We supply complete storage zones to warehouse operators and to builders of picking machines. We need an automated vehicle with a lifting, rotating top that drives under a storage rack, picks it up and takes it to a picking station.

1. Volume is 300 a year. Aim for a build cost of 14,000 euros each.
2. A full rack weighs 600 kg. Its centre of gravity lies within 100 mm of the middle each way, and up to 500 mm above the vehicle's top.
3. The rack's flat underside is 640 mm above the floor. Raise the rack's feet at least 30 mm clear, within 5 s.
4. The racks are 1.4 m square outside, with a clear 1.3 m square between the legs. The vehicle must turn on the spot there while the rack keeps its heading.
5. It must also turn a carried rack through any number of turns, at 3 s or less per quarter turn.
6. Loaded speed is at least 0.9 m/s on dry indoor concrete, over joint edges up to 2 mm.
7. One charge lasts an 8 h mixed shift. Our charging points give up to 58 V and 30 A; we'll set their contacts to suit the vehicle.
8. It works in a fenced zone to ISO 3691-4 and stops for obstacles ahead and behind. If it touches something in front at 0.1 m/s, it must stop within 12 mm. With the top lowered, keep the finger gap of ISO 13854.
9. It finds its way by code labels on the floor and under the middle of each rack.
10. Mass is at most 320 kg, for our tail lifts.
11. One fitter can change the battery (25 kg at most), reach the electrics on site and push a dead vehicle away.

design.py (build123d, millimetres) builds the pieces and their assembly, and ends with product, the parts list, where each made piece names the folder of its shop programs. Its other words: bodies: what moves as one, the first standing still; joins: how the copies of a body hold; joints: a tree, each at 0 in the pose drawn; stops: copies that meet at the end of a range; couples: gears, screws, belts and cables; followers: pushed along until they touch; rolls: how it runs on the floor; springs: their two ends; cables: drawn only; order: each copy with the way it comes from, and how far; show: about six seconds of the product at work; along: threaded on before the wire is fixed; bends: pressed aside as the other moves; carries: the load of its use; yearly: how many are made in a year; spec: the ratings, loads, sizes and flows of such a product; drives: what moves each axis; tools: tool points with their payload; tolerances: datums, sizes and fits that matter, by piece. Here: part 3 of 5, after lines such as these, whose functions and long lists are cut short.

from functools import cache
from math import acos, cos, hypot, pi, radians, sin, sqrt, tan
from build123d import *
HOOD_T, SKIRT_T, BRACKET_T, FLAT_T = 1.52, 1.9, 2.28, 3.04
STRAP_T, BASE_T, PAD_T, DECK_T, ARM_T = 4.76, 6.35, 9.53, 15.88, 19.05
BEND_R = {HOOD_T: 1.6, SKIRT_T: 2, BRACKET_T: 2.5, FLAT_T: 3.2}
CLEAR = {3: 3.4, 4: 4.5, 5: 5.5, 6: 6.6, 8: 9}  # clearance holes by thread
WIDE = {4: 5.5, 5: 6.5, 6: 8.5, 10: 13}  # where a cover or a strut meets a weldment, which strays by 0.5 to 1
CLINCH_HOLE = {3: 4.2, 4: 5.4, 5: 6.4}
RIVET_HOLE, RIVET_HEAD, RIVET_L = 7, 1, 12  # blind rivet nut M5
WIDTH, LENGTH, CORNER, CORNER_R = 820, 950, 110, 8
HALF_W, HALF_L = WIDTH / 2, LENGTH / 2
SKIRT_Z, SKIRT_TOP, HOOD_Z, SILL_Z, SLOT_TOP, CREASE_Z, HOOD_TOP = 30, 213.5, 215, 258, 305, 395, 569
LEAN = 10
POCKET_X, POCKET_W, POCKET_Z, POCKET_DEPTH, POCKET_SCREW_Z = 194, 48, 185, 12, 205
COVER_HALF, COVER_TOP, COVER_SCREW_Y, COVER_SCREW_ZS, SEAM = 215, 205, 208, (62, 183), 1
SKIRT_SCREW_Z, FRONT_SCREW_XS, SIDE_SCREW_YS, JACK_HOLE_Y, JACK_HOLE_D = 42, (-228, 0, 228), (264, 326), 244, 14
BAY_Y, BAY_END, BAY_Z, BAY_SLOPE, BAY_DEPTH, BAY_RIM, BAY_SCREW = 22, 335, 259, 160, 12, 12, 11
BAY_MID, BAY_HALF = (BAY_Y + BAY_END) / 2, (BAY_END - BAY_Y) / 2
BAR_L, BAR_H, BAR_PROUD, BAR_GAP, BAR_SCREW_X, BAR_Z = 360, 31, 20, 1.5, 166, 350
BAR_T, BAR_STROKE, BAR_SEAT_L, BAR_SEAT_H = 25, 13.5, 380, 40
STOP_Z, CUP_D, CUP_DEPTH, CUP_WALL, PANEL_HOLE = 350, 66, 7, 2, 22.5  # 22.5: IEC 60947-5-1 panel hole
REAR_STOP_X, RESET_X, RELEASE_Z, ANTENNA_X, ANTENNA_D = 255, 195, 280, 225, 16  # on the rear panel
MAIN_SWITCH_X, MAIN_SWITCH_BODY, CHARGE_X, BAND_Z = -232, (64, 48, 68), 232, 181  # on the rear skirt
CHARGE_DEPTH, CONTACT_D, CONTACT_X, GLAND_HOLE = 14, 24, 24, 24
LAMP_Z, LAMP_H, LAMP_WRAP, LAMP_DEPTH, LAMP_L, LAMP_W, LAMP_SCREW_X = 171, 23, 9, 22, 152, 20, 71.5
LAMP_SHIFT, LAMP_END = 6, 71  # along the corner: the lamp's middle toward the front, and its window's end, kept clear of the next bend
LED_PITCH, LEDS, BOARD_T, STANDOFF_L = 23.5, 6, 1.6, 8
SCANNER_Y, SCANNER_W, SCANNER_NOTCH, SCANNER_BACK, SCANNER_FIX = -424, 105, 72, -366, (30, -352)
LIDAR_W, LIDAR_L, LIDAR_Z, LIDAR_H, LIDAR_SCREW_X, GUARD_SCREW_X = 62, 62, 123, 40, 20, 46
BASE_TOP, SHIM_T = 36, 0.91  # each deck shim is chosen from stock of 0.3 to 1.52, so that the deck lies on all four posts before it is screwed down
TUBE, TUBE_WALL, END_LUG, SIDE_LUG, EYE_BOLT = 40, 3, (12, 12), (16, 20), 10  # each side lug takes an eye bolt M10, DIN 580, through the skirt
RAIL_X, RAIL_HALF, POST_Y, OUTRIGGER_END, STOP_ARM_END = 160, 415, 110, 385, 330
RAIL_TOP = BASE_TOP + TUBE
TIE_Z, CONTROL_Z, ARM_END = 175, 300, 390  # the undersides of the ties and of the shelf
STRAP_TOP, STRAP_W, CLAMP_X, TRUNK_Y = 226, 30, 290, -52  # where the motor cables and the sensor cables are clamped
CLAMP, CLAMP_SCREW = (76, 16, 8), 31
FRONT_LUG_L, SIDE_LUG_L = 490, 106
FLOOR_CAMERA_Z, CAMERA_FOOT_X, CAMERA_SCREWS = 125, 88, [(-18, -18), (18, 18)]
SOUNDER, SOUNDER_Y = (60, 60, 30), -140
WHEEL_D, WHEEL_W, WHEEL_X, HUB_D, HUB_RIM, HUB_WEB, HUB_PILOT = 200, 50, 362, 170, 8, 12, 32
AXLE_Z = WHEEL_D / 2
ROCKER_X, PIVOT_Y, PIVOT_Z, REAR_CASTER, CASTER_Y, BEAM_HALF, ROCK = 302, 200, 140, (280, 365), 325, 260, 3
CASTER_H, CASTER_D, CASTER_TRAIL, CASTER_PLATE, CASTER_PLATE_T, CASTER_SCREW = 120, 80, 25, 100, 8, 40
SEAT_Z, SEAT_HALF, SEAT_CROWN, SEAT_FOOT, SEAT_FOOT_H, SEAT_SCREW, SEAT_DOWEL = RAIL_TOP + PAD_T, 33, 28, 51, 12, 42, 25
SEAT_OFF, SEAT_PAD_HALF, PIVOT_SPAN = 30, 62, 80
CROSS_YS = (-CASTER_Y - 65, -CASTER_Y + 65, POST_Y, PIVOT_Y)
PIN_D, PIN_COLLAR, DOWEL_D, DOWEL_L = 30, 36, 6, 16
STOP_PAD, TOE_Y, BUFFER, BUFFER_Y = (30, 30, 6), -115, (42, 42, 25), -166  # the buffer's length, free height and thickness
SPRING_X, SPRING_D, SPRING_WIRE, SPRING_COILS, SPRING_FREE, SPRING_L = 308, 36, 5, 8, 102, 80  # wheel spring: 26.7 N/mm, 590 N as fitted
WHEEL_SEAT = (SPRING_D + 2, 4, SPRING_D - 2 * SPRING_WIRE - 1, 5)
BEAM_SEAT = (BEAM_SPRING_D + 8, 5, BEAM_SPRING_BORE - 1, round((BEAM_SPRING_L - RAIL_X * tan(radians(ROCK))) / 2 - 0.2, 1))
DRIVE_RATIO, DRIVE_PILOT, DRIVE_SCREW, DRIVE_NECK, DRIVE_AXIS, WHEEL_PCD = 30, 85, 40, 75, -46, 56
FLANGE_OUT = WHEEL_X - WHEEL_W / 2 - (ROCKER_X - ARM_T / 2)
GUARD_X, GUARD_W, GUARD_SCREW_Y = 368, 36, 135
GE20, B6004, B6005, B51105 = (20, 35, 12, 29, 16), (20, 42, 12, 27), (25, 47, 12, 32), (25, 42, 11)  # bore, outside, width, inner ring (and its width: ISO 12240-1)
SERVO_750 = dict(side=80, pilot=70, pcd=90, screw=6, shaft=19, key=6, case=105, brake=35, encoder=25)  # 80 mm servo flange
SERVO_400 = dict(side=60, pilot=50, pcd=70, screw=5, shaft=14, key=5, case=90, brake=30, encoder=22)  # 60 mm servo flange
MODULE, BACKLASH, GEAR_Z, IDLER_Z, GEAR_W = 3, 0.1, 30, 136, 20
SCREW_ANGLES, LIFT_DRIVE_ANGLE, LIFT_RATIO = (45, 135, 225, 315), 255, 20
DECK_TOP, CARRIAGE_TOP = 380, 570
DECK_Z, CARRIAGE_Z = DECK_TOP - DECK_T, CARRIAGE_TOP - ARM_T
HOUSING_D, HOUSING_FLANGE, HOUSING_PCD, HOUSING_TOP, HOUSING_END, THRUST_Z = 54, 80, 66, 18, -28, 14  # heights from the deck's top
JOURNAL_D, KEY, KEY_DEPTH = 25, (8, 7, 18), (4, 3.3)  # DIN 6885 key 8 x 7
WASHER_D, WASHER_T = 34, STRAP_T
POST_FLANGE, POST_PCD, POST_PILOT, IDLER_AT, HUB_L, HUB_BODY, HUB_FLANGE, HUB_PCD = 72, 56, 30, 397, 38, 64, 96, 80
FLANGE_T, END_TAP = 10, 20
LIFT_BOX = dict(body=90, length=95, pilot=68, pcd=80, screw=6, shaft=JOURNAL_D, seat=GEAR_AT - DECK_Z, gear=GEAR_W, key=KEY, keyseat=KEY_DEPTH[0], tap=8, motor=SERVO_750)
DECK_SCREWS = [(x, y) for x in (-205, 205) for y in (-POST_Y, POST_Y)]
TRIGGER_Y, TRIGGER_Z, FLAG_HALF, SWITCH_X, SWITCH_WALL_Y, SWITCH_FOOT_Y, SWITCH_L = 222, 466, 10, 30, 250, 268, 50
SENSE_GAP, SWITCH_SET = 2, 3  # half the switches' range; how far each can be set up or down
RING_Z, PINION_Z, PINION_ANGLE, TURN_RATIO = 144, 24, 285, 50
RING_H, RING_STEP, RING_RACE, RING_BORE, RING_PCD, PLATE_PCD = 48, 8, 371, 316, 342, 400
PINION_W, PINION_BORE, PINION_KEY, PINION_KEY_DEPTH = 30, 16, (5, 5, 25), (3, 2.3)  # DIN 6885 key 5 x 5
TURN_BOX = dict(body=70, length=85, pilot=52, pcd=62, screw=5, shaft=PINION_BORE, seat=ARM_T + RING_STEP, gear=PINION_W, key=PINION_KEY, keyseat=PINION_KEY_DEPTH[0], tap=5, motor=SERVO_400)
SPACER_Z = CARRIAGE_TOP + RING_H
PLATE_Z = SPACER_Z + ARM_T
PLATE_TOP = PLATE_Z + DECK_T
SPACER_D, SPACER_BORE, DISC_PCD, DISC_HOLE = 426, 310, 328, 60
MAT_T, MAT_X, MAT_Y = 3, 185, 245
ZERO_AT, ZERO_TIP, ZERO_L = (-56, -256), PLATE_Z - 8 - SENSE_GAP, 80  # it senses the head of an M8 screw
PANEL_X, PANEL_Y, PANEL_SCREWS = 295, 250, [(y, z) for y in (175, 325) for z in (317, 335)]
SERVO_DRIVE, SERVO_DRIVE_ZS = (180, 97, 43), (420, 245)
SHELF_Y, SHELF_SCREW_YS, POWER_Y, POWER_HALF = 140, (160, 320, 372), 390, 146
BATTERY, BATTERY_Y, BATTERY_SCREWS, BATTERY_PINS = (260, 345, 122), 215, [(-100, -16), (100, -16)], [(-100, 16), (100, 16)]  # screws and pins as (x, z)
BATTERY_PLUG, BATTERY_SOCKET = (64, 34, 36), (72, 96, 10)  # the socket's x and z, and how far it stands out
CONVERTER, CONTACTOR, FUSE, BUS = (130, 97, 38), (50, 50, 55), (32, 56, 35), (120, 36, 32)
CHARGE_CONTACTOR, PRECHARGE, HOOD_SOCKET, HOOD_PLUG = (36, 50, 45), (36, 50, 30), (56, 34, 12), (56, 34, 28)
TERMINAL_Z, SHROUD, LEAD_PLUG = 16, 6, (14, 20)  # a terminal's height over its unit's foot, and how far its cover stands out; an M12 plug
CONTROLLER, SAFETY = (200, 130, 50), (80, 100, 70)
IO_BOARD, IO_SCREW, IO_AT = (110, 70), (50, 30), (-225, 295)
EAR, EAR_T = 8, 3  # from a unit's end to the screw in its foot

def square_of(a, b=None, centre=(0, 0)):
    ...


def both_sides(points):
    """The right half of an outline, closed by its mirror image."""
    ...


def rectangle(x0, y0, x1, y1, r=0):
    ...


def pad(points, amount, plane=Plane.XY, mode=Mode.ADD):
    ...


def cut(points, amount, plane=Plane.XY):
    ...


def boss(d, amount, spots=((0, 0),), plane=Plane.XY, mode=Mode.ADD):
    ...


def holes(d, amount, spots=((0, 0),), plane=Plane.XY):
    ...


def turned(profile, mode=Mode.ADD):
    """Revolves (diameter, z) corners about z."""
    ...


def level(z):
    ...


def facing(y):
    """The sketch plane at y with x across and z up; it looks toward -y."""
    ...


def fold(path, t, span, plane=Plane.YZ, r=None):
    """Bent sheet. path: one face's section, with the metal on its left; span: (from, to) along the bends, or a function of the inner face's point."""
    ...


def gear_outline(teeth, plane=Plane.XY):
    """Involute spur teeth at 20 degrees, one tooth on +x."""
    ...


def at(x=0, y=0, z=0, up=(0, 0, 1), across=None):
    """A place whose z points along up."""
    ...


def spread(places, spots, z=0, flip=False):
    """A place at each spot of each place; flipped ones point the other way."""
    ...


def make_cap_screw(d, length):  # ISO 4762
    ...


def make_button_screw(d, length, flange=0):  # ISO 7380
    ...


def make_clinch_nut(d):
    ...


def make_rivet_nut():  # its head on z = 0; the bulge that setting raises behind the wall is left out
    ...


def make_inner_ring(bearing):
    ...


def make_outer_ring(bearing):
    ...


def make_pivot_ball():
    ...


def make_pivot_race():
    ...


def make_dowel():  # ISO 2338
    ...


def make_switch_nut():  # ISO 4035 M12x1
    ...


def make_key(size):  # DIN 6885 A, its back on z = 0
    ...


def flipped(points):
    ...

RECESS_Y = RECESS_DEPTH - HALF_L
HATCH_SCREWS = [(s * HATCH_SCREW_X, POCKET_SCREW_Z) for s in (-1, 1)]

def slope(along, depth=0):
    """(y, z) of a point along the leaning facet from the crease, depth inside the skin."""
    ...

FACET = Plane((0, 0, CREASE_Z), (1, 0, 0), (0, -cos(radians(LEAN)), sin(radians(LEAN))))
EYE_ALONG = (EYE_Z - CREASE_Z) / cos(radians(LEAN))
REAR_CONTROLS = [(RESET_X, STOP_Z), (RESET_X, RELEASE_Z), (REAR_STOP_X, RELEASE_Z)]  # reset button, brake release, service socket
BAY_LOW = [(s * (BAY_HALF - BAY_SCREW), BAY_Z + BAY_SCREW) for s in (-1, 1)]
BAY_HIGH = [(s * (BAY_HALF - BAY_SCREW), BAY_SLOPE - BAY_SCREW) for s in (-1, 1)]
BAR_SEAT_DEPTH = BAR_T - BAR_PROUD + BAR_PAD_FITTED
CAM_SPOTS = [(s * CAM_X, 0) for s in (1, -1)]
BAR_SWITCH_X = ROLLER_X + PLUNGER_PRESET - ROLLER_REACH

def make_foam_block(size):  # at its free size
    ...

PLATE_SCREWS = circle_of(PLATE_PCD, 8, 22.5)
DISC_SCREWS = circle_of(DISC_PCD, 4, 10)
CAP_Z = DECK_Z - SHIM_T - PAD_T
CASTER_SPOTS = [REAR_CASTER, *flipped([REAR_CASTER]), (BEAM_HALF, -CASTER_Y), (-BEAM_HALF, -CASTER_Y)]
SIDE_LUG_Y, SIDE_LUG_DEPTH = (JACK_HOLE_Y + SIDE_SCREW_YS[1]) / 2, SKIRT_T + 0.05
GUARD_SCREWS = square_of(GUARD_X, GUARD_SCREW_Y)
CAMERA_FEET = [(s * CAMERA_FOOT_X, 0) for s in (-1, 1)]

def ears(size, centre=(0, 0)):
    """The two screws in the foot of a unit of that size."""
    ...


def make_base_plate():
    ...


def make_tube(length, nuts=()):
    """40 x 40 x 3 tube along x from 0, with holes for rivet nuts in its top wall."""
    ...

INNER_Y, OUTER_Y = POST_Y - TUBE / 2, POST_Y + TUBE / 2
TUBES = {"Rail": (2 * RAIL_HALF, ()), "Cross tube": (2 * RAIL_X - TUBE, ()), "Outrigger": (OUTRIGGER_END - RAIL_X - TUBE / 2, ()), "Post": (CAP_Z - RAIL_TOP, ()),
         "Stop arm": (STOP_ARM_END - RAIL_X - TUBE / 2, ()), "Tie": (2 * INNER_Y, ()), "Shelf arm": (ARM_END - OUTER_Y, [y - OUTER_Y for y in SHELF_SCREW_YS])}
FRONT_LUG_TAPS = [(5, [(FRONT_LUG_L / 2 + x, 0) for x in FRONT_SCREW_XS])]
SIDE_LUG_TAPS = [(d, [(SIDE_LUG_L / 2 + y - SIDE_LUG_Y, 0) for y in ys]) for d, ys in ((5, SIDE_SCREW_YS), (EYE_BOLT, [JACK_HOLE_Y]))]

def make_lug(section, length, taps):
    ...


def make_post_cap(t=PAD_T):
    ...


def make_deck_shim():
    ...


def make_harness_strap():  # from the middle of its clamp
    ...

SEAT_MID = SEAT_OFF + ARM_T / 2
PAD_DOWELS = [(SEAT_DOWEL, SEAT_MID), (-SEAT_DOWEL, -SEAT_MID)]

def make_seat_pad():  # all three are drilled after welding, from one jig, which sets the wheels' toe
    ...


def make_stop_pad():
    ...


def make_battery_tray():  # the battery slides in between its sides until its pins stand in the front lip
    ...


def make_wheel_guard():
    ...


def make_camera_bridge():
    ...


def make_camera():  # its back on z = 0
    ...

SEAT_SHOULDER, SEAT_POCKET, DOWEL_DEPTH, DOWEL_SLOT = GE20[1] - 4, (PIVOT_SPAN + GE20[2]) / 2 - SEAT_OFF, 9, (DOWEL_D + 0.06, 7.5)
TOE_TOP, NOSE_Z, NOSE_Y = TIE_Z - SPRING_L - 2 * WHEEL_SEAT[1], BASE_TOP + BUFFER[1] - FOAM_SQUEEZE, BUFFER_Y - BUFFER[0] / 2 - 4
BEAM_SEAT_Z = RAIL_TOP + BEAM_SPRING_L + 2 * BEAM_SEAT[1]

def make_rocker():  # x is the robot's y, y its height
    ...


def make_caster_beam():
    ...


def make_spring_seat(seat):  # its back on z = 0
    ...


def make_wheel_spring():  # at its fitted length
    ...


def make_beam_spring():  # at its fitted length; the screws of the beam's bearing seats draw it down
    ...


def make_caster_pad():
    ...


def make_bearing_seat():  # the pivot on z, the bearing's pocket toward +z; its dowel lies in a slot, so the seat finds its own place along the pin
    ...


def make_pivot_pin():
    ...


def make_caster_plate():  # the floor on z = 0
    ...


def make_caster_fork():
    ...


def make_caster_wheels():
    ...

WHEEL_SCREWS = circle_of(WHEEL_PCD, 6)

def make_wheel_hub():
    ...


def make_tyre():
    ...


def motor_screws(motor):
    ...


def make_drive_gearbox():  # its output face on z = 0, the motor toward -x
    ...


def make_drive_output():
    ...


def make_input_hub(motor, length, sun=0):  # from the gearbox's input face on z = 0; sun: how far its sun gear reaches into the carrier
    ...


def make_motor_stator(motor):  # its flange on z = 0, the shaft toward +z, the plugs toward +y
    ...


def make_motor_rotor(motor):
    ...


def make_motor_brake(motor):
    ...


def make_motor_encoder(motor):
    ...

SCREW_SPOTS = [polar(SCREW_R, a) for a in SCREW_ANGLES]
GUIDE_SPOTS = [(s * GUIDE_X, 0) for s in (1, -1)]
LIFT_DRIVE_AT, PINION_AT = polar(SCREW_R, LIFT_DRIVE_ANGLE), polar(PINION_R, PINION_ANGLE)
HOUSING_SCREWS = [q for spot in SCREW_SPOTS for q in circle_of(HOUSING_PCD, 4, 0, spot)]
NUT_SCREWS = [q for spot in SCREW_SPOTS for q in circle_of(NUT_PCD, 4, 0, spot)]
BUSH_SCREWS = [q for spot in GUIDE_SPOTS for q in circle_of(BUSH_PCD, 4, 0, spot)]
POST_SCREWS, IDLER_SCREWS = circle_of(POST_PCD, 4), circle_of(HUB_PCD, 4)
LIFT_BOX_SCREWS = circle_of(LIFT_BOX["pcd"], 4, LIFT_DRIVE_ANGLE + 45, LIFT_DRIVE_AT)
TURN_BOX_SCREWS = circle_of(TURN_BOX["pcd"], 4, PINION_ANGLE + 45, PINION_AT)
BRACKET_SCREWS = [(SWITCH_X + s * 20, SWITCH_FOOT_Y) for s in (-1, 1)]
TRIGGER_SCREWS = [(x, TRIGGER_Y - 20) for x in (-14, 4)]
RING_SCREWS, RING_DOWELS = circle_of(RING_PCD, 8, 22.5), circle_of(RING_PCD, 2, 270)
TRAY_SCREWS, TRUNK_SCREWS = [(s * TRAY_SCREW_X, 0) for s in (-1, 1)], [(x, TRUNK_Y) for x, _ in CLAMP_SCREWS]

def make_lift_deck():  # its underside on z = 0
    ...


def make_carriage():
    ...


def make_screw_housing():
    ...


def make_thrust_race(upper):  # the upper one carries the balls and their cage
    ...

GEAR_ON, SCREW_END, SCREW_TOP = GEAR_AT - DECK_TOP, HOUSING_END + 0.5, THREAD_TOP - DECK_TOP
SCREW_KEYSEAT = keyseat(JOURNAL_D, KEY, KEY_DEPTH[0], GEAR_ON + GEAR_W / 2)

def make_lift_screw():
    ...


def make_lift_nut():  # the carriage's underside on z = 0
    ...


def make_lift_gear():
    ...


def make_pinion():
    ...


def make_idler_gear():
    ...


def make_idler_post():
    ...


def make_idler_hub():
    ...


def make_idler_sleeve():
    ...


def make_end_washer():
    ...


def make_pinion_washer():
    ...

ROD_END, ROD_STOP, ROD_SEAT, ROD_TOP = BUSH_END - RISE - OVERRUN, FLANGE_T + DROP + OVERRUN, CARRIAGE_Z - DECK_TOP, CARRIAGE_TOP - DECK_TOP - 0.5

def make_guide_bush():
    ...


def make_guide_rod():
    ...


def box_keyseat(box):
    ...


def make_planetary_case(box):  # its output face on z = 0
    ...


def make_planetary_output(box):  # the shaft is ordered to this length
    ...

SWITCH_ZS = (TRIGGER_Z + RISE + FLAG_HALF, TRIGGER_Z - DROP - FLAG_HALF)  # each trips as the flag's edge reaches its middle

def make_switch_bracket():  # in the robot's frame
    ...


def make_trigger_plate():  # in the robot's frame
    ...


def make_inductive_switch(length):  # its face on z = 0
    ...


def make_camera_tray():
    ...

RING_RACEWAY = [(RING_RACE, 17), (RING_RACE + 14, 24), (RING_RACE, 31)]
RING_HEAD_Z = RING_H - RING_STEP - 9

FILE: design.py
def make_slewing_inner():
    with BuildPart() as p:
        turned([(RING_BORE, 0), (RING_RACE - 0.1, 0), *[(d - 0.1, z) for d, z in RING_RACEWAY], (RING_RACE - 0.1, RING_H - RING_STEP), (RING_BORE, RING_H - RING_STEP)])
        holes(CLEAR[8], RING_H, RING_SCREWS)
        holes(14.5, RING_H, RING_SCREWS, level(RING_HEAD_Z))
        holes(DOWEL_D + 0.05, DOWEL_DEPTH, RING_DOWELS[:1])  # the dowel by the pinion sets the backlash, the far one lies in a slot
        cut(rectangle(-DOWEL_D / 2 - 0.04, RING_PCD / 2 - 5, DOWEL_D / 2 + 0.04, RING_PCD / 2 + 5, 2), DOWEL_DEPTH)
    return p.part


def make_slewing_outer():
    with BuildPart() as p:
        extrude(gear_outline(RING_Z, level(RING_STEP)), PINION_W, dir=(0, 0, 1))
        boss(SPACER_D - 6, RING_H - RING_STEP, plane=level(RING_STEP))
        turned([(0, 0), (RING_RACE, 0), *RING_RACEWAY, (RING_RACE, RING_H), (0, RING_H)], Mode.SUBTRACT)
        holes(8, -20, PLATE_SCREWS, level(RING_H))
    return p.part


def make_turntable_spacer():
    with BuildPart() as p:
        boss(SPACER_D, ARM_T)
        holes(SPACER_BORE, ARM_T)
        holes(CLEAR[8], ARM_T, PLATE_SCREWS)
        holes(4, ARM_T, DISC_SCREWS)
    return p.part


# ---------------------------------------------------------------- electrics
# On the power panel, as seen from behind
FUSE_AT, CONTACTOR_AT, CONTROL_FUSE_AT, CHARGE_FUSE_AT = [(x, 345) for x in (-108, -34, 40, 106)]
BUS_AT, PRECHARGE_AT, CHARGE_CONTACTOR_AT, HOOD_SOCKET_AT = (-68, 450), (40, 430), (106, 430), (96, 508)
CONVERTER_AT, CONTROLLER_AT, SAFETY_AT = (0, 195), (-15, 290), (234, 280)  # the first hangs under the control shelf, the others stand on it
POWER_UNITS = [(FUSE, FUSE_AT), (CONTACTOR, CONTACTOR_AT), (FUSE, CONTROL_FUSE_AT), (FUSE, CHARGE_FUSE_AT), (BUS, BUS_AT), (PRECHARGE, PRECHARGE_AT), (CHARGE_CONTACTOR, CHARGE_CONTACTOR_AT), (HOOD_SOCKET, HOOD_SOCKET_AT)]
POWER_EARS = [spot for size, centre in POWER_UNITS for spot in ears(size, centre)]
CONTROL_EARS, CONVERTER_EARS = ears(CONTROLLER, CONTROLLER_AT) + ears(SAFETY, SAFETY_AT), ears(CONVERTER, CONVERTER_AT)
CONTROL_SHELF_SCREWS = [(s * RAIL_X, y) for y in SHELF_SCREW_YS for s in (-1, 1)]  # the last four also hold the power panel
IO_SCREWS = square_of(IO_SCREW[1], IO_SCREW[0], IO_AT)
SERVO_EARS = [spot for z in SERVO_DRIVE_ZS for spot in ears(SERVO_DRIVE, (0, z))]


def make_power_panel():  # its face on y = 0, the cheeks toward +y
    shelf, relief, reach = CONTROL_Z + BRACKET_T, BRACKET_T + BEND_R[BRACKET_T] + 3, POWER_Y + BRACKET_T - SHELF_SCREW_YS[1] + 12
    foot = [(POWER_HALF - BRACKET_T, shelf + 25), (POWER_HALF - BRACKET_T, shelf), (RAIL_X + 12, shelf)]
    with BuildPart() as p:
        fold([(-POWER_HALF, reach), (-POWER_HALF, 0), (POWER_HALF, 0), (POWER_HALF, reach)], BRACKET_T, (shelf + relief, 425), Plane.XY)
        for path in (foot, flipped(foot[::-1])):
            fold(path, BRACKET_T, (-reach, -relief), Plane.XZ)
        cut([(18, 425), (reach, shelf + 28), (reach, 425)], 2 * POWER_HALF, Plane.YZ.offset(-POWER_HALF))
        pad([(relief - POWER_HALF, 400), (POWER_HALF - relief, 400), (POWER_HALF - relief, 530, 6), (50, 530, 6), (50, 470, 10), (-POWER_HALF, 470, 6), (-POWER_HALF, 432, 2), (relief - POWER_HALF, 432)], -BRACKET_T, facing(0))
        holes(CLINCH_HOLE[4], -BRACKET_T, POWER_EARS, facing(0))
        holes(GLAND_HOLE, -BRACKET_T, [HOOD_SOCKET_AT], facing(0))
        holes(WIDE[5], BRACKET_T, [(x, POWER_Y + BRACKET_T - y) for x, y in CONTROL_SHELF_SCREWS[2:]], level(shelf))
    return p.part


def make_control_shelf():
    top = PANEL_SCREWS[-1][1] + 10
    with BuildPart() as p:
        fold([(-PANEL_X, top), (-PANEL_X, CONTROL_Z), (PANEL_X, CONTROL_Z), (PANEL_X, top)], BRACKET_T, (5 - ARM_END, -SHELF_Y), Plane.XZ)
        holes(WIDE[5], BRACKET_T, CONTROL_SHELF_SCREWS, level(CONTROL_Z))
        holes(CLINCH_HOLE[4], BRACKET_T, CONTROL_EARS + CONVERTER_EARS, level(CONTROL_Z))
        holes(CLINCH_HOLE[3], BRACKET_T, IO_SCREWS, level(CONTROL_Z))
        holes(CLINCH_HOLE[5], 2 * PANEL_X, PANEL_SCREWS, Plane.YZ.offset(-PANEL_X))
    return p.part


def make_drive_panel():
    with BuildPart() as p:
        pad(rectangle(-110, SERVO_DRIVE_ZS[1] - 55, 110, SERVO_DRIVE_ZS[0] + 52, 6), BRACKET_T)
        holes(CLEAR[5], BRACKET_T, [(y - PANEL_Y, z) for y, z in PANEL_SCREWS])
        holes(CLINCH_HOLE[4], BRACKET_T, SERVO_EARS)
    return p.part


def unit(size):
    """A bought unit's case on its foot, with a screw hole past each end."""
    length, width, height = size
    pad(rectangle(-length / 2, -width / 2, length / 2, width / 2, 2), height)
    pad(rectangle(-length / 2 - EAR - 6, -min(width / 2, 20), length / 2 + EAR + 6, min(width / 2, 20), 3), EAR_T)
    holes(CLEAR[4], EAR_T, ears(size))


def make_servo_drive():
    length, width, height = SERVO_DRIVE
    with BuildPart() as p:
        unit(SERVO_DRIVE)
        cut(rectangle(-length / 2 + 12, -38, 48, 36, 2), -0.5, level(height))
        pad(rectangle(40, width / 2, 80, width / 2 + 7), 12, level(22))
    return p.part


def make_power_plug():
    with BuildPart() as p:
        pad(rectangle(-18, 0, 18, 16), 18, level(-9))
        holes(5, 4, [(x, 0) for x in (-12, -4, 4, 12)], facing(16))
    return p.part


def make_signal_plug():
    with BuildPart() as p:
        pad(both_sides([(17, 0), (17, 18, 3), (8, 30), (6, 40)]), 15, level(-7.5))
    return p.part


def make_converter():
    with BuildPart() as p:
        unit(CONVERTER)
        for y in range(-36, 37, 12):
            cut(rectangle(-45, y - 3, 45, y + 3), -8, level(CONVERTER[2]))
    return p.part


TWO_WAYS, BUS_INLETS, BUS_OUTLETS = (-8, 8), (-18, -7, 3, 26, 50), range(-49, 50, 14)


def make_switchgear(size, lower=TWO_WAYS, upper=TWO_WAYS):  # contactors, fuse holders and fuse block, with finger-safe terminals below and above
    with BuildPart() as p:
        unit(size)
        for s, ways in ((-1, lower), (1, upper)):
            mouth = facing(s * (size[1] / 2 + SHROUD))
            pad(rectangle(min(ways) - 6, TERMINAL_Z - 8, max(ways) + 6, TERMINAL_Z + 8, 2), s * SHROUD, mouth)
            holes(3.5, s * 4, [(x, TERMINAL_Z) for x in ways], mouth)
    return p.part


def make_hood_socket():  # its gland lines the hole in the power panel
    with BuildPart() as p:
        unit(HOOD_SOCKET)
        boss(GLAND_HOLE - 2, -10)
        plug_seat(HOOD_PLUG, level(HOOD_SOCKET[2]))
    return p.part


def plug_nose(size, play=0):
    """A plug's section in its socket: one corner is cut off as a key."""
    x, y = size[0] / 2 - 4 + play, size[1] / 2 - 4 + play
    return [(-x, -y), (x, -y), (x, y - 6), (x - 6, y), (-x, y)]


def plug_seat(size, mouth):
    """A socket's pocket, and the groove that the plug's latch falls into."""
    cut(plug_nose(size, 0.1), -8, mouth)
    cut(rectangle(-8, -size[1] / 2, 8, 1 - size[1] / 2), -4, mouth.offset(-4))


def make_block_plug(size):  # its shoulder on z = 0, the latch toward -y
    side = -size[1] / 2
    with BuildPart() as p:
        pad(rectangle(-size[0] / 2, side, size[0] / 2, -side, 3), size[2])
        chamfer(p.edges().group_by(Axis.Z)[-1], 1.5)
        pad(plug_nose(size), -7)
        pad([(side, 20), (side - 2.5, 20), (side - 2.5, -7.5), (side - 1, -7.5), (side + 0.6, -4.6), (side + 0.6, -4.1), (side - 1, -4.1), (side - 1, 16), (side, 16)], 14, Plane.YZ.offset(-7))
    return p.part


# Sockets on top of the two controllers as (x, y), and on their fronts as (x, z)
CONTROLLER_TOP = {"io": (-84, 18), "drive 3": (-56, 18), "rack camera": (-28, 18), "upper limit": (28, 46), "lower limit": (48, 18), "safety": (84, 18),
                  "drive 4": (-84, 46), "front camera": (-56, 46), "antenna": (-28, 46), "charge": (0, 46), "drive 1": (56, 46), "drive 2": (84, 46)}
CONTROLLER_FRONT = {"floor camera": (-28, 28), "zero": (0, 28), "scanner": (28, 28), "battery": (84, 28)}
SAFETY_TOP = {"io": (-30, -34), "drive 3": (0, -34), "drive 1": (30, -34), "controller": (-30, -11), "drive 4": (0, -11), "hood": (-30, 12), "precharge": (0, 12), "drive 2": (30, 12), "contactor": (-30, 35), "rear scanner": (0, 35), "bar": (30, -11)}
SAFETY_FRONT = {"supply": (-30, 22), "low scanner": (-8, 22), "scanner": (14, 22)}
SOCKET_DEPTH = 6


def sockets(size, top, front):
    holes(12, -SOCKET_DEPTH, top.values(), level(size[2]))
    holes(12, -SOCKET_DEPTH, front.values(), facing(-size[1] / 2))


def make_lead_plug():  # M12, its coding key left out
    d, length = LEAD_PLUG
    with BuildPart() as p:
        turned([(0, 0.5 - SOCKET_DEPTH), (11, 0.5 - SOCKET_DEPTH), (11.9, 1 - SOCKET_DEPTH), (11.9, 0), (d, 0), (d, length / 2), (d - 5, length), (0, length)])
    return p.part


def make_controller():
    with BuildPart() as p:
        unit(CONTROLLER)
        for x in range(-84, 85, 14):
            cut(rectangle(x - 4, -58, x + 4, 4), -6, level(CONTROLLER[2]))
        sockets(CONTROLLER, CONTROLLER_TOP, CONTROLLER_FRONT)
    return p.part


def make_safety_controller():  # its length of 35 mm rail is drawn as a plain foot
    with BuildPart() as p:
        unit(SAFETY)
        sockets(SAFETY, SAFETY_TOP, SAFETY_FRONT)
    return p.part

def make_sounder():
    with BuildPart() as p:
        unit(SOUNDER)
        turned([(0, 0), (52, 0), (16, 12), (0, 12)], Mode.SUBTRACT)
    return p.part


def make_battery():  # pins at the front; ear, handle and socket at the rear
    width, length, height = BATTERY
    x, z, proud = BATTERY_SOCKET
    rear, mouth = facing(length / 2), Plane((x, length / 2 + proud, z), (-1, 0, 0), (0, 1, 0))
    with BuildPart() as p:
        pad(rectangle(-width / 2, -length / 2, width / 2, length / 2, 6), height)
        boss(10, 14, BATTERY_PINS, facing(-length / 2))
        chamfer(p.edges().group_by(Axis.Y)[0], 3)
        pad(rectangle(-112, -25, 112, 20, 5), -EAR_T, rear)
        holes(WIDE[5], -EAR_T, BATTERY_SCREWS, rear)
        pad([(-105, length / 2), (15, length / 2), (15, length / 2 + 40, 14), (-105, length / 2 + 40, 14)], 12, level(z - 6))
        cut([(-95, length / 2), (5, length / 2), (5, length / 2 + 30, 5), (-95, length / 2 + 30, 5)], 12, level(z - 6))
        pad(rectangle(-BATTERY_PLUG[0] / 2, -BATTERY_PLUG[1] / 2, BATTERY_PLUG[0] / 2, BATTERY_PLUG[1] / 2, 3), -proud, mouth)
        plug_seat(BATTERY_PLUG, mouth)
    return p.part


def make_io_board():
    with BuildPart() as p:
        pad(rectangle(-IO_BOARD[0] / 2, -IO_BOARD[1] / 2, IO_BOARD[0] / 2, IO_BOARD[1] / 2), BOARD_T)
        holes(3.2, BOARD_T, square_of(*IO_SCREW))
    return p.part


# ---------------------------------------------------------------- places: skin
HERE = Location()
HALVES = [Rot(0, 0, 0), Rot(0, 0, 180)]
FRONT, REAR = (half * Pos(0, -HALF_L) for half in HALVES)
RIGHT, LEFT = (half * Pos(HALF_W, 0) * Rot(0, 0, 90) for half in HALVES)
CORNERS = [half * Pos(s * (HALF_W - CORNER / 2), CORNER / 2 - HALF_L) * Rot(0, 0, s * 45) for half in HALVES for s in (1, -1)]
SKIN = Plane.XZ.location  # on a panel: x along it, y up, z out
POCKETS = [FRONT * Pos(x, 0) for x in (-POCKET_X, POCKET_X)]
HOOD_TABS = POCKETS + [REAR * Pos(x, 0) for x, _ in HATCH_SCREWS]
COVER_TABS = [half * at(x, -COVER_SCREW_Y, 0, (-1, 0, 0), (0, -1, 0)) for half in HALVES for x in (HALF_W - SKIRT_T, 2 * SKIRT_T - HALF_W)]
COVER_NUTS = [half * at(s * (HALF_W - 2 * SKIRT_T), -COVER_SCREW_Y, z, (-s, 0, 0)) for half in HALVES for s in (1, -1) for z in COVER_SCREW_ZS]
WHEEL_COVERS = [side * SKIN * Pos(0, 0, -SKIRT_T) for side in (RIGHT, LEFT)]
COVER_SCREWS = spread(WHEEL_COVERS, [(y, z) for y in (-COVER_SCREW_Y, COVER_SCREW_Y) for z in COVER_SCREW_ZS], SKIRT_T)
SKIRT_SCREWS = [face * SKIN * Pos(x, SKIRT_SCREW_Z) for face in (FRONT, RIGHT, LEFT, REAR) for x in (FRONT_SCREW_XS if face in (FRONT, REAR) else [s * y for s in (-1, 1) for y in SIDE_SCREW_YS])]
GASKETS = [half * place for half in HALVES for place in (Pos(0, 0, SKIRT_TOP), Pos(0, 0, HOOD_Z) * Rot(0, 180, 0))]
LAMP_TRAYS = [corner * SKIN * Pos(s * LAMP_SHIFT, LAMP_Z, -LAMP_DEPTH) for corner, s in zip(CORNERS, (-1, 1, -1, 1))]
LAMP_BOARDS = [tray * Pos(0, 0, STANDOFF_L - SKIRT_T) for tray in LAMP_TRAYS]
LAMP_FIXINGS = [(s * LAMP_SCREW_X, 0) for s in (-1, 1)]
RECESSES = [half * Pos(0, RECESS_Y, LIDAR_Z) for half in HALVES]
RECESS_FACES = [recess * SKIN for recess in RECESSES]
SCANNER_FIXINGS = [(s * SCANNER_FIX[0], SCANNER_FIX[1]) for s in (-1, 1)]
BAYS = [RIGHT * Pos(BAY_MID, 0), LEFT * Pos(-BAY_MID, 0), REAR]
BAY_JAMBS = [bay * Pos(x, 0) * Plane.YZ.location for bay in BAYS for x in (-BAY_HALF - HOOD_T, BAY_HALF)]
BAY_STRIPS = [bay * place for bay in BAYS for place in (Pos(0, 0, BAY_Z - HOOD_T), Pos(0, *slope(BAY_SLOPE)) * Rot(-LEAN, 0, 0))]


def bay_fixings(bay, depth, flip=False):
    return spread([bay * SKIN], BAY_LOW, -depth, flip) + spread([bay * FACET.location], BAY_HIGH, -depth, flip)


BAY_SCREWS = [place for bay in BAYS[1:] for place in bay_fixings(bay, BAY_DEPTH - HOOD_T)]
CUPS = [CORNERS[0] * SKIN * Pos(0, STOP_Z, -HOOD_T), REAR * SKIN * Pos(REAR_STOP_X, STOP_Z, -HOOD_T)]
STOPS = [cup * Pos(0, 0, -CUP_DEPTH) for cup in CUPS]
MAIN_SWITCH, CHARGE_BLOCK = (REAR * SKIN * Pos(x, BAND_Z) for x in (MAIN_SWITCH_X, CHARGE_X))
RESET, RELEASE, SERVICE_SOCKET = spread([REAR * SKIN], REAR_CONTROLS)
EYE, ANTENNA = (end * FACET.location * Pos(x, EYE_ALONG) for end, x in ((FRONT, 0), (REAR, ANTENNA_X)))
BAR = FRONT * SKIN * Pos(0, BAR_Z)
BAR_CAMS = spread([BAR], CAM_SPOTS, BAR_PROUD - BAR_T, True)
BAR_SWITCHES = [BAR * half * Pos(BAR_SWITCH_X, 0, -BAR_SEAT_DEPTH - FLAT_T) * Rot(180, 0, 0) for half in HALVES]
LOOSE_STANDOFF = Pos(75, -205, PLATE_TOP)
PENDANT = Pos(0, 0, PLATE_Z + HOOD_T) * Rot(0, 0, 38) * Pos(-8, 22)
SWITCH_BOX = Pos(108, 296, PLATE_TOP + MAT_T)


# ---------------------------------------------------------------- places: chassis and running gear
UP, DOWN, AHEAD, BACK = (0, 0, 1), (0, 0, -1), (0, -1, 0), (0, 1, 0)
SIDES = (1, -1)
ALONG_Y, UPRIGHT = Rot(0, 0, 90), Rot(0, -90, 0)
TUBE_Z = BASE_TOP + TUBE / 2
POST_SPOTS = [(s * RAIL_X, y) for s in SIDES for y in (-POST_Y, POST_Y)]
POST_CAPS = [Pos(x, y, CAP_Z) * Rot(0, 0, 180 * (x < 0)) for x, y in POST_SPOTS]
PIVOTS = [*[at(s * ROCKER_X, PIVOT_Y, PIVOT_Z, (1, 0, 0)) for s in SIDES], at(0, -CASTER_Y, PIVOT_Z, AHEAD)]
PIVOT_ENDS = [pivot * Rot(0, turn, 0) for pivot in PIVOTS for turn in (0, 180)]
SEAT_PADS = [pivot * Rot(-90, 0, 0) * Pos(0, 0, RAIL_TOP - PIVOT_Z) for pivot in PIVOTS]
PIVOT_BEARINGS = spread(PIVOT_ENDS, [(0, 0)], -PIVOT_SPAN / 2)
SIDE_LUGS = [side * Pos(0, SIDE_LUG_DEPTH + SIDE_LUG[0] / 2, SKIRT_SCREW_Z) * half * Pos(SIDE_LUG_Y - SIDE_LUG_L / 2, 0) for side in (RIGHT, LEFT) for half in HALVES]
STOP_PADS = [Pos(*spot) for s in SIDES for spot in ((s * ROCKER_X, TOE_Y, BASE_TOP), (s * ROCKER_X, 0, TIE_Z - STOP_PAD[2]))]
BUFFERS = [at(s * ROCKER_X - BUFFER[2] / 2, BUFFER_Y, BASE_TOP + BUFFER[1] / 2, (1, 0, 0)) for s in SIDES]
WHEEL_SEATS = [at(s * SPRING_X, -POST_Y, z, way) for z, way in ((TOE_TOP, UP), (TIE_Z, DOWN)) for s in SIDES]
BEAM_SEATS = [at(s * RAIL_X, -CASTER_Y, z, way) for z, way in ((RAIL_TOP, UP), (BEAM_SEAT_Z, DOWN)) for s in SIDES]
WHEEL_SPRING_ENDS, BEAM_SPRING_ENDS = spread(WHEEL_SEATS, [(0, 0)], WHEEL_SEAT[1]), spread(BEAM_SEATS, [(0, 0)], BEAM_SEAT[1])
CASTERS = [Pos(x, y) for x, y in CASTER_SPOTS]
TILT = Pos(0, 0, AXLE_Z) * Rot(-ROCK, 0, 0)
DRIVES = [TILT * at(s * (ROCKER_X - ARM_T / 2), up=(s, 0, 0)) for s in SIDES]
WHEELS = spread(DRIVES, [(0, 0)], FLANGE_OUT)
DRIVE_MOTORS = [TILT * at(s * (ROCKER_X - ARM_T / 2 + DRIVE_AXIS), -DRIVE_NECK, 0, BACK, (-1, 0, 0)) for s in SIDES]
FLOOR_CAMERA, RACK_CAMERA = Pos(0, 0, FLOOR_CAMERA_Z) * Rot(0, 180, 90), Pos(0, 0, CARRIAGE_TOP + BRACKET_T)


# ---------------------------------------------------------------- places: lift and turntable
def in_mesh(angle, teeth, wheel_teeth):
    """How far a gear at that angle from a central wheel is turned, so that its teeth lie in the wheel's gaps."""
    return Rot(0, 0, angle + 180 + (angle * wheel_teeth / 360 % 1 + 0.5) * 360 / teeth)


DECK = Pos(0, 0, DECK_TOP)
HOUSINGS = spread([DECK], SCREW_SPOTS)
LIFT_SCREWS = [housing * in_mesh(a, GEAR_Z, IDLER_Z) for housing, a in zip(HOUSINGS, SCREW_ANGLES)]
GUIDES = spread([DECK], GUIDE_SPOTS)
LIFT_CASE = Pos(*LIFT_DRIVE_AT, DECK_Z) * Rot(0, 0, LIFT_DRIVE_ANGLE - 180)
LIFT_SHAFT = Pos(*LIFT_DRIVE_AT, DECK_Z) * in_mesh(LIFT_DRIVE_ANGLE, GEAR_Z, IDLER_Z)
LIFT_MOTOR = LIFT_CASE * Pos(0, 0, -LIFT_BOX["length"])
TURN_CASE = Pos(*PINION_AT, CARRIAGE_Z) * Rot(0, 0, PINION_ANGLE - 90)
TURN_SHAFT = Pos(*PINION_AT, CARRIAGE_Z) * in_mesh(PINION_ANGLE, PINION_Z, RING_Z)
TURN_MOTOR = TURN_CASE * Pos(0, 0, -TURN_BOX["length"])
BIG_MOTORS = [*DRIVE_MOTORS, LIFT_MOTOR]
IDLER_BEARINGS = [Pos(0, 0, IDLER_AT + z) for z in (0, HUB_L - B6005[2])]
END_WASHERS = [*spread(HOUSINGS, [(0, 0)], HOUSING_END, True), LIFT_SHAFT * Pos(0, 0, LIFT_BOX["seat"] + GEAR_W), Pos(0, 0, IDLER_AT + HUB_L), *spread(GUIDES, [(0, 0)], ROD_END, True), *spread([HERE], GUIDE_SPOTS, CARRIAGE_TOP)]
PINION_END = TURN_SHAFT * Pos(0, 0, TURN_BOX["seat"] + PINION_W)
LIMIT_SWITCHES = [at(SWITCH_X, TRIGGER_Y + SENSE_GAP, z, AHEAD) for z in SWITCH_ZS]
SWITCH_NUTS = [*[at(SWITCH_X, y, z, way) for z in SWITCH_ZS for y, way in ((SWITCH_WALL_Y, AHEAD), (SWITCH_WALL_Y + BRACKET_T, BACK))], Pos(*ZERO_AT, CARRIAGE_TOP)]

# ---------------------------------------------------------------- places: electrics
UNDER = Rot(180, 0, 0)
POWER_PANEL, CONTROL_SHELF = Pos(0, POWER_Y + BRACKET_T) * HALVES[1], Pos(0, 0, CONTROL_Z + BRACKET_T)
POWER_FACE = POWER_PANEL * SKIN
HOOD_PLUG_PLACE = POWER_FACE * Pos(*HOOD_SOCKET_AT, HOOD_SOCKET[2])
CONVERTER_PLACE, CONTROLLER_PLACE, SAFETY_PLACE = Pos(*CONVERTER_AT, CONTROL_Z) * UNDER, CONTROL_SHELF * Pos(*CONTROLLER_AT), CONTROL_SHELF * Pos(*SAFETY_AT)
CONTROLLER_PLUGS, SAFETY_PLUGS = ({**{name: place * Pos(x, y, size[2]) for name, (x, y) in top.items()}, **{name: place * at(x, -size[1] / 2, z, AHEAD) for name, (x, z) in front.items()}}
                                  for place, size, top, front in ((CONTROLLER_PLACE, CONTROLLER, CONTROLLER_TOP, CONTROLLER_FRONT), (SAFETY_PLACE, SAFETY, SAFETY_TOP, SAFETY_FRONT)))
BATTERY_PLACE = Pos(0, BATTERY_Y, RAIL_TOP + BRACKET_T)
BATTERY_REAR = BATTERY_PLACE * Pos(0, BATTERY[1] / 2) * HALVES[1] * SKIN
BATTERY_PLUG_PLACE = BATTERY_REAR * Pos(-BATTERY_SOCKET[0], *BATTERY_SOCKET[1:])
DRIVE_PANELS = [at(s * PANEL_X, PANEL_Y, 0, (s, 0, 0), (0, s, 0)) for s in SIDES]
SERVO_DRIVES = spread(DRIVE_PANELS, [(0, z) for z in SERVO_DRIVE_ZS], BRACKET_T)
POWER_PLUGS = [drive * place for drive, s in zip(SERVO_DRIVES, (1, 1, -1, -1)) for place in (Pos(-58, SERVO_DRIVE[1] / 2, 32), Pos(-s * SERVO_DRIVE[0] / 2, -28, 30) * Rot(0, 0, s * 90))]
SIGNAL_PLUGS = spread(SERVO_DRIVES, [(6, SERVO_DRIVE[1] / 2)], 28)
PANEL_NUTS = spread(DRIVE_PANELS, [(y - PANEL_Y, z) for y, z in PANEL_SCREWS], -BRACKET_T, True)
STRAPS = [Pos(s * CLAMP_X, -POST_Y, STRAP_TOP) * Rot(0, 0, 180 * (s < 0)) for s in SIDES]
TRUNK = Pos(0, TRUNK_Y, DECK_Z) * Rot(180, 0, 0)
CLAMP_HALVES = [HERE, Pos(0, 0, 2 * CLAMP[2]) * Rot(180, 0, 0)]
IO_PLACE = Pos(*IO_AT, CONTROL_Z + STANDOFF_L) * ALONG_Y


def copies(piece, places):
    return [piece.moved(place) for place in places]


if __name__ == "__main__":
    assembly = Compound(children=[
        Pos(0, 0, BASE_TOP - BASE_T) * make_base_plate(),  # Base plate-1
        *copies(make_tube(*TUBES["Rail"]), [Pos(s * RAIL_X, -RAIL_HALF, TUBE_Z) * ALONG_Y for s in SIDES]),  # Rail
        *copies(make_tube(*TUBES["Cross tube"]), [Pos(TUBE / 2 - RAIL_X, y, TUBE_Z) for y in CROSS_YS]),  # Cross tube
        *copies(make_tube(*TUBES["Outrigger"]), [Pos(x, PIVOT_Y, TUBE_Z) for x in (RAIL_X + TUBE / 2, -OUTRIGGER_END)]),  # Outrigger
        *copies(make_tube(*TUBES["Post"]), [Pos(x, y, RAIL_TOP) * UPRIGHT for x, y in POST_SPOTS]),  # Post
        *copies(make_tube(*TUBES["Tie"]), [Pos(s * RAIL_X, -INNER_Y, TIE_Z + TUBE / 2) * ALONG_Y for s in SIDES]),  # Tie
        *copies(make_tube(*TUBES["Stop arm"]), [Pos(x, y, TIE_Z + TUBE / 2) for y in (0, -POST_Y) for x in (RAIL_X + TUBE / 2, -STOP_ARM_END)]),  # Stop arm
        *copies(make_tube(*TUBES["Shelf arm"]), [Pos(s * RAIL_X, OUTER_Y, CONTROL_Z - RIVET_HEAD - TUBE / 2) * ALONG_Y for s in SIDES]),  # Shelf arm
        *copies(make_post_cap(), POST_CAPS),  # Post cap
        *copies(make_deck_shim(), spread(POST_CAPS, [(0, 0)], PAD_T)),  # Deck shim
        *copies(make_harness_strap(), spread(STRAPS, [(0, 0)], -STRAP_T)),  # Harness strap
        *copies(make_lug(END_LUG, FRONT_LUG_L, FRONT_LUG_TAPS), [end * Pos(-FRONT_LUG_L / 2, SKIRT_T + END_LUG[0] / 2, SKIRT_SCREW_Z) for end in (FRONT, REAR)]),  # End lug
        *copies(make_lug(SIDE_LUG, SIDE_LUG_L, SIDE_LUG_TAPS), SIDE_LUGS),  # Side lug
        *copies(make_seat_pad(), SEAT_PADS),  # Seat pad
        Pos(0, BATTERY_Y, RAIL_TOP) * make_battery_tray(),  # Battery tray-1
        *copies(make_clinch_nut(5), spread([BATTERY_REAR], BATTERY_SCREWS, -BRACKET_T, True)),  # Tray nut
        *copies(make_rivet_nut(), spread([CONTROL_SHELF], sorted(CONTROL_SHELF_SCREWS), -BRACKET_T - RIVET_HEAD)),  # Rivet nut
        *copies(make_stop_pad(), STOP_PADS),  # Stop pad
        *copies(make_dowel(), spread(SEAT_PADS, PAD_DOWELS)),  # Seat dowel
        *copies(make_bearing_seat(), spread(PIVOT_ENDS, [(0, 0)], -SEAT_OFF - ARM_T)),  # Bearing seat
        *copies(make_cap_screw(8, 20), spread(SEAT_PADS, square_of(SEAT_SCREW, SEAT_MID), PAD_T + SEAT_FOOT_H)),  # Seat screw
        *copies(make_pivot_race(), PIVOT_BEARINGS),  # Pivot bearing outer ring
        *copies(make_pivot_ball(), PIVOT_BEARINGS),  # Pivot bearing inner ring
        *copies(make_pivot_pin(), PIVOTS),  # Pivot pin
        *copies(make_rocker(), [at(s * ROCKER_X, 0, 0, (1, 0, 0)) for s in SIDES]),  # Rocker
        at(0, -CASTER_Y, 0, AHEAD) * make_caster_beam(),  # Caster beam-1
        *copies(make_spring_seat(WHEEL_SEAT), WHEEL_SEATS),  # Wheel spring seat
        *copies(make_wheel_spring(), WHEEL_SPRING_ENDS[:2]),  # Wheel spring
        *copies(make_foam_block(BUFFER), BUFFERS),  # Rocker buffer
        *copies(make_spring_seat(BEAM_SEAT), BEAM_SEATS),  # Beam spring seat
        *copies(make_beam_spring(), BEAM_SPRING_ENDS[:2]),  # Beam spring
        *copies(make_caster_pad(), spread(CASTERS, [(0, 0)], CASTER_H)),  # Caster pad
        *copies(make_caster_plate(), CASTERS),  # Caster plate
        *copies(make_caster_fork(), CASTERS),  # Caster fork
        *copies(make_caster_wheels(), [caster * at(0, CASTER_TRAIL, CASTER_D / 2, (1, 0, 0)) for caster in CASTERS]),  # Caster wheel
        *copies(make_cap_screw(8, 16), spread(CASTERS, square_of(CASTER_SCREW), CASTER_H - CASTER_PLATE_T, True)),  # Caster screw
        *copies(make_drive_gearbox(), DRIVES),  # Drive gearbox
        *copies(make_drive_output(), DRIVES),  # Drive gearbox output
        *copies(make_input_hub(SERVO_750, DRIVE_NECK - 31), DRIVE_MOTORS),  # Drive gearbox input
        *copies(make_cap_screw(8, 30), spread(DRIVES, square_of(DRIVE_SCREW), ARM_T)),  # Gearbox screw
        *copies(make_motor_stator(SERVO_750), BIG_MOTORS),  # Servo motor stator
        *copies(make_motor_rotor(SERVO_750), BIG_MOTORS),  # Servo motor rotor
        *copies(make_motor_brake(SERVO_750), BIG_MOTORS),  # Servo motor brake
        *copies(make_motor_encoder(SERVO_750), BIG_MOTORS),  # Servo motor encoder
        *copies(make_cap_screw(6, 20), spread(BIG_MOTORS, motor_screws(SERVO_750), -FLANGE_T, True)),  # Motor screw
        *copies(make_wheel_hub(), WHEELS),  # Wheel hub
        *copies(make_tyre(), WHEELS),  # Tyre
        *copies(make_cap_screw(8, 25), spread(WHEELS, WHEEL_SCREWS, HUB_WEB)),  # Wheel screw
        *copies(make_wheel_guard(), [Pos(s * GUARD_X, 0, BASE_TOP) for s in SIDES]),  # Wheel guard
        *copies(make_button_screw(5, 8), spread([HERE], GUARD_SCREWS, BASE_TOP + HOOD_T)),  # Wheel guard screw
        HERE * make_camera_bridge(),  # Camera bridge-1
        *copies(make_button_screw(5, 8), spread([HERE], CAMERA_FEET, BASE_TOP + BRACKET_T) + spread([HERE], TRAY_SCREWS, CARRIAGE_TOP + BRACKET_T)),  # Camera mount screw
        *copies(make_camera(), [FLOOR_CAMERA, RACK_CAMERA]),  # Code camera
        *copies(make_button_screw(4, 8), spread([FLOOR_CAMERA, RACK_CAMERA], CAMERA_SCREWS, -BRACKET_T, True)),  # Camera screw
        Pos(0, 0, DECK_Z) * make_lift_deck(),  # Lift deck-1
        *copies(make_cap_screw(8, 25), spread([DECK], DECK_SCREWS)),  # Deck screw
        *copies(make_screw_housing(), HOUSINGS),  # Screw housing
        *copies(make_guide_bush(), GUIDES),  # Guide bush
        DECK * make_idler_post(),  # Idler post-1
        *copies(make_cap_screw(6, 20), spread([DECK], HOUSING_SCREWS + BUSH_SCREWS + POST_SCREWS, FLANGE_T)),  # Flange screw
        *copies(make_outer_ring(B6004), spread(HOUSINGS, [(0, 0)], HOUSING_END)),  # Screw bearing outer ring
        *copies(make_inner_ring(B6004), spread(HOUSINGS, [(0, 0)], HOUSING_END)),  # Screw bearing inner ring
        *copies(make_thrust_race(False), spread(HOUSINGS, [(0, 0)], THRUST_Z)),  # Thrust bearing housing washer
        *copies(make_thrust_race(True), spread(HOUSINGS, [(0, 0)], THRUST_Z)),  # Thrust bearing shaft washer
        *copies(make_lift_screw(), LIFT_SCREWS),  # Lift screw
        *copies(make_lift_gear(), [*spread(LIFT_SCREWS, [(0, 0)], GEAR_ON), LIFT_SHAFT * Pos(0, 0, LIFT_BOX["seat"])]),  # Lift gear
        *copies(make_key(KEY), [*[screw * SCREW_KEYSEAT.location for screw in LIFT_SCREWS], LIFT_SHAFT * box_keyseat(LIFT_BOX).location]),  # Gear key
        *copies(make_end_washer(), END_WASHERS),  # End washer
        *copies(make_cap_screw(8, 20), spread(END_WASHERS, [(0, 0)], WASHER_T)),  # End screw
        *copies(make_outer_ring(B6005), IDLER_BEARINGS),  # Idler bearing outer ring
        *copies(make_inner_ring(B6005), IDLER_BEARINGS),  # Idler bearing inner ring
        Pos(0, 0, IDLER_AT + B6005[2]) * make_idler_sleeve(),  # Idler sleeve-1
        Pos(0, 0, IDLER_AT) * make_idler_hub(),  # Idler hub-1
        Pos(0, 0, IDLER_AT + FLANGE_T) * make_idler_gear(),  # Idler gear-1
        *copies(make_cap_screw(6, 25), spread([HERE], IDLER_SCREWS, IDLER_AT + FLANGE_T + DECK_T)),  # Idler screw
        LIFT_CASE * make_planetary_case(LIFT_BOX),  # Lift gearbox-1
        LIFT_SHAFT * make_planetary_output(LIFT_BOX),  # Lift gearbox output-1
        LIFT_MOTOR * make_input_hub(SERVO_750, LIFT_BOX["length"] - 45.1, 15),  # Lift gearbox input-1
        *copies(make_cap_screw(6, 25), spread([DECK], LIFT_BOX_SCREWS)),  # Lift gearbox screw
        HERE * make_switch_bracket(),  # Switch bracket-1
        *copies(make_button_screw(5, 10), spread([DECK], BRACKET_SCREWS, BRACKET_T) + spread([HERE], TRIGGER_SCREWS, CARRIAGE_Z - BRACKET_T, True)),  # Bracket screw

        *copies(make_inductive_switch(SWITCH_L), LIMIT_SWITCHES),  # Limit switch
        *copies(make_switch_nut(), SWITCH_NUTS),  # Switch nut
        *copies(make_lift_nut(), spread([HERE], SCREW_SPOTS, CARRIAGE_Z)),  # Lift nut
        *copies(make_guide_rod(), GUIDES),  # Guide rod
        Pos(0, 0, CARRIAGE_Z) * make_carriage(),  # Carriage-1
        *copies(make_button_screw(6, 30, 13.6), spread([HERE], NUT_SCREWS, CARRIAGE_TOP)),  # Carriage screw
        *copies(make_cap_screw(5, 30), spread([HERE], TURN_BOX_SCREWS, CARRIAGE_TOP)),  # Turn gearbox screw
        HERE * make_trigger_plate(),  # Trigger plate-1
        Pos(*ZERO_AT, ZERO_TIP) * make_inductive_switch(ZERO_L),  # Zero switch-1
        Pos(0, 0, CARRIAGE_TOP) * make_camera_tray(),  # Camera tray-1
        TURN_CASE * make_planetary_case(TURN_BOX),  # Turn gearbox-1
        TURN_SHAFT * make_planetary_output(TURN_BOX),  # Turn gearbox output-1
        TURN_MOTOR * make_input_hub(SERVO_400, TURN_BOX["length"] - 45.1, 15),  # Turn gearbox input-1
        TURN_MOTOR * make_motor_stator(SERVO_400),  # Turn motor stator-1
        TURN_MOTOR * make_motor_rotor(SERVO_400),  # Turn motor rotor-1
        TURN_MOTOR * make_motor_brake(SERVO_400),  # Turn motor brake-1
        TURN_MOTOR * make_motor_encoder(SERVO_400),  # Turn motor encoder-1
        *copies(make_cap_screw(5, 20), spread([TURN_MOTOR], motor_screws(SERVO_400), -FLANGE_T, True)),  # Turn motor screw
        TURN_SHAFT * box_keyseat(TURN_BOX).location * make_key(PINION_KEY),  # Pinion key-1
        TURN_SHAFT * Pos(0, 0, TURN_BOX["seat"]) * make_pinion(),  # Pinion-1
        PINION_END * make_pinion_washer(),  # Pinion washer-1
        PINION_END * Pos(0, 0, FLAT_T) * make_cap_screw(5, 20),  # Pinion screw-1
        *copies(make_dowel(), spread([HERE], RING_DOWELS, CARRIAGE_TOP - DOWEL_L / 2 - 1)),  # Ring dowel
        Pos(0, 0, CARRIAGE_TOP) * make_slewing_inner(),  # Slewing bearing inner ring-1
        Pos(0, 0, CARRIAGE_TOP) * make_slewing_outer(),  # Slewing bearing geared ring-1
        *copies(make_cap_screw(8, 45), spread([HERE], RING_SCREWS, CARRIAGE_TOP + RING_HEAD_Z)),  # Ring screw
        Pos(0, 0, SPACER_Z) * make_turntable_spacer(),  # Turntable spacer-1
        Pos(*ZERO_AT, PLATE_Z) * Rot(180, 0, 0) * make_cap_screw(8, 12),  # Zero target screw-1
        BATTERY_PLACE * make_battery(),  # Battery-1
        BATTERY_PLUG_PLACE * make_block_plug(BATTERY_PLUG),  # Battery plug-1
        *copies(make_button_screw(5, 8), spread([BATTERY_REAR], BATTERY_SCREWS, EAR_T)),  # Battery screw
        POWER_PANEL * make_power_panel(),  # Power panel-1
        HERE * make_control_shelf(),  # Control shelf-1
        *copies(make_clinch_nut(4), spread([POWER_FACE], POWER_EARS, -BRACKET_T, True) + spread([CONTROL_SHELF], CONTROL_EARS, -BRACKET_T, True) + spread([CONTROL_SHELF], CONVERTER_EARS) + spread(DRIVE_PANELS, SERVO_EARS, 0, True)),  # Unit nut
        *copies(make_clinch_nut(5), PANEL_NUTS),  # Panel nut
        *copies(make_button_screw(5, 16), spread([CONTROL_SHELF], CONTROL_SHELF_SCREWS[:2]) + spread([CONTROL_SHELF], CONTROL_SHELF_SCREWS[2:], BRACKET_T)),  # Shelf screw
        CONVERTER_PLACE * make_converter(),  # Converter-1
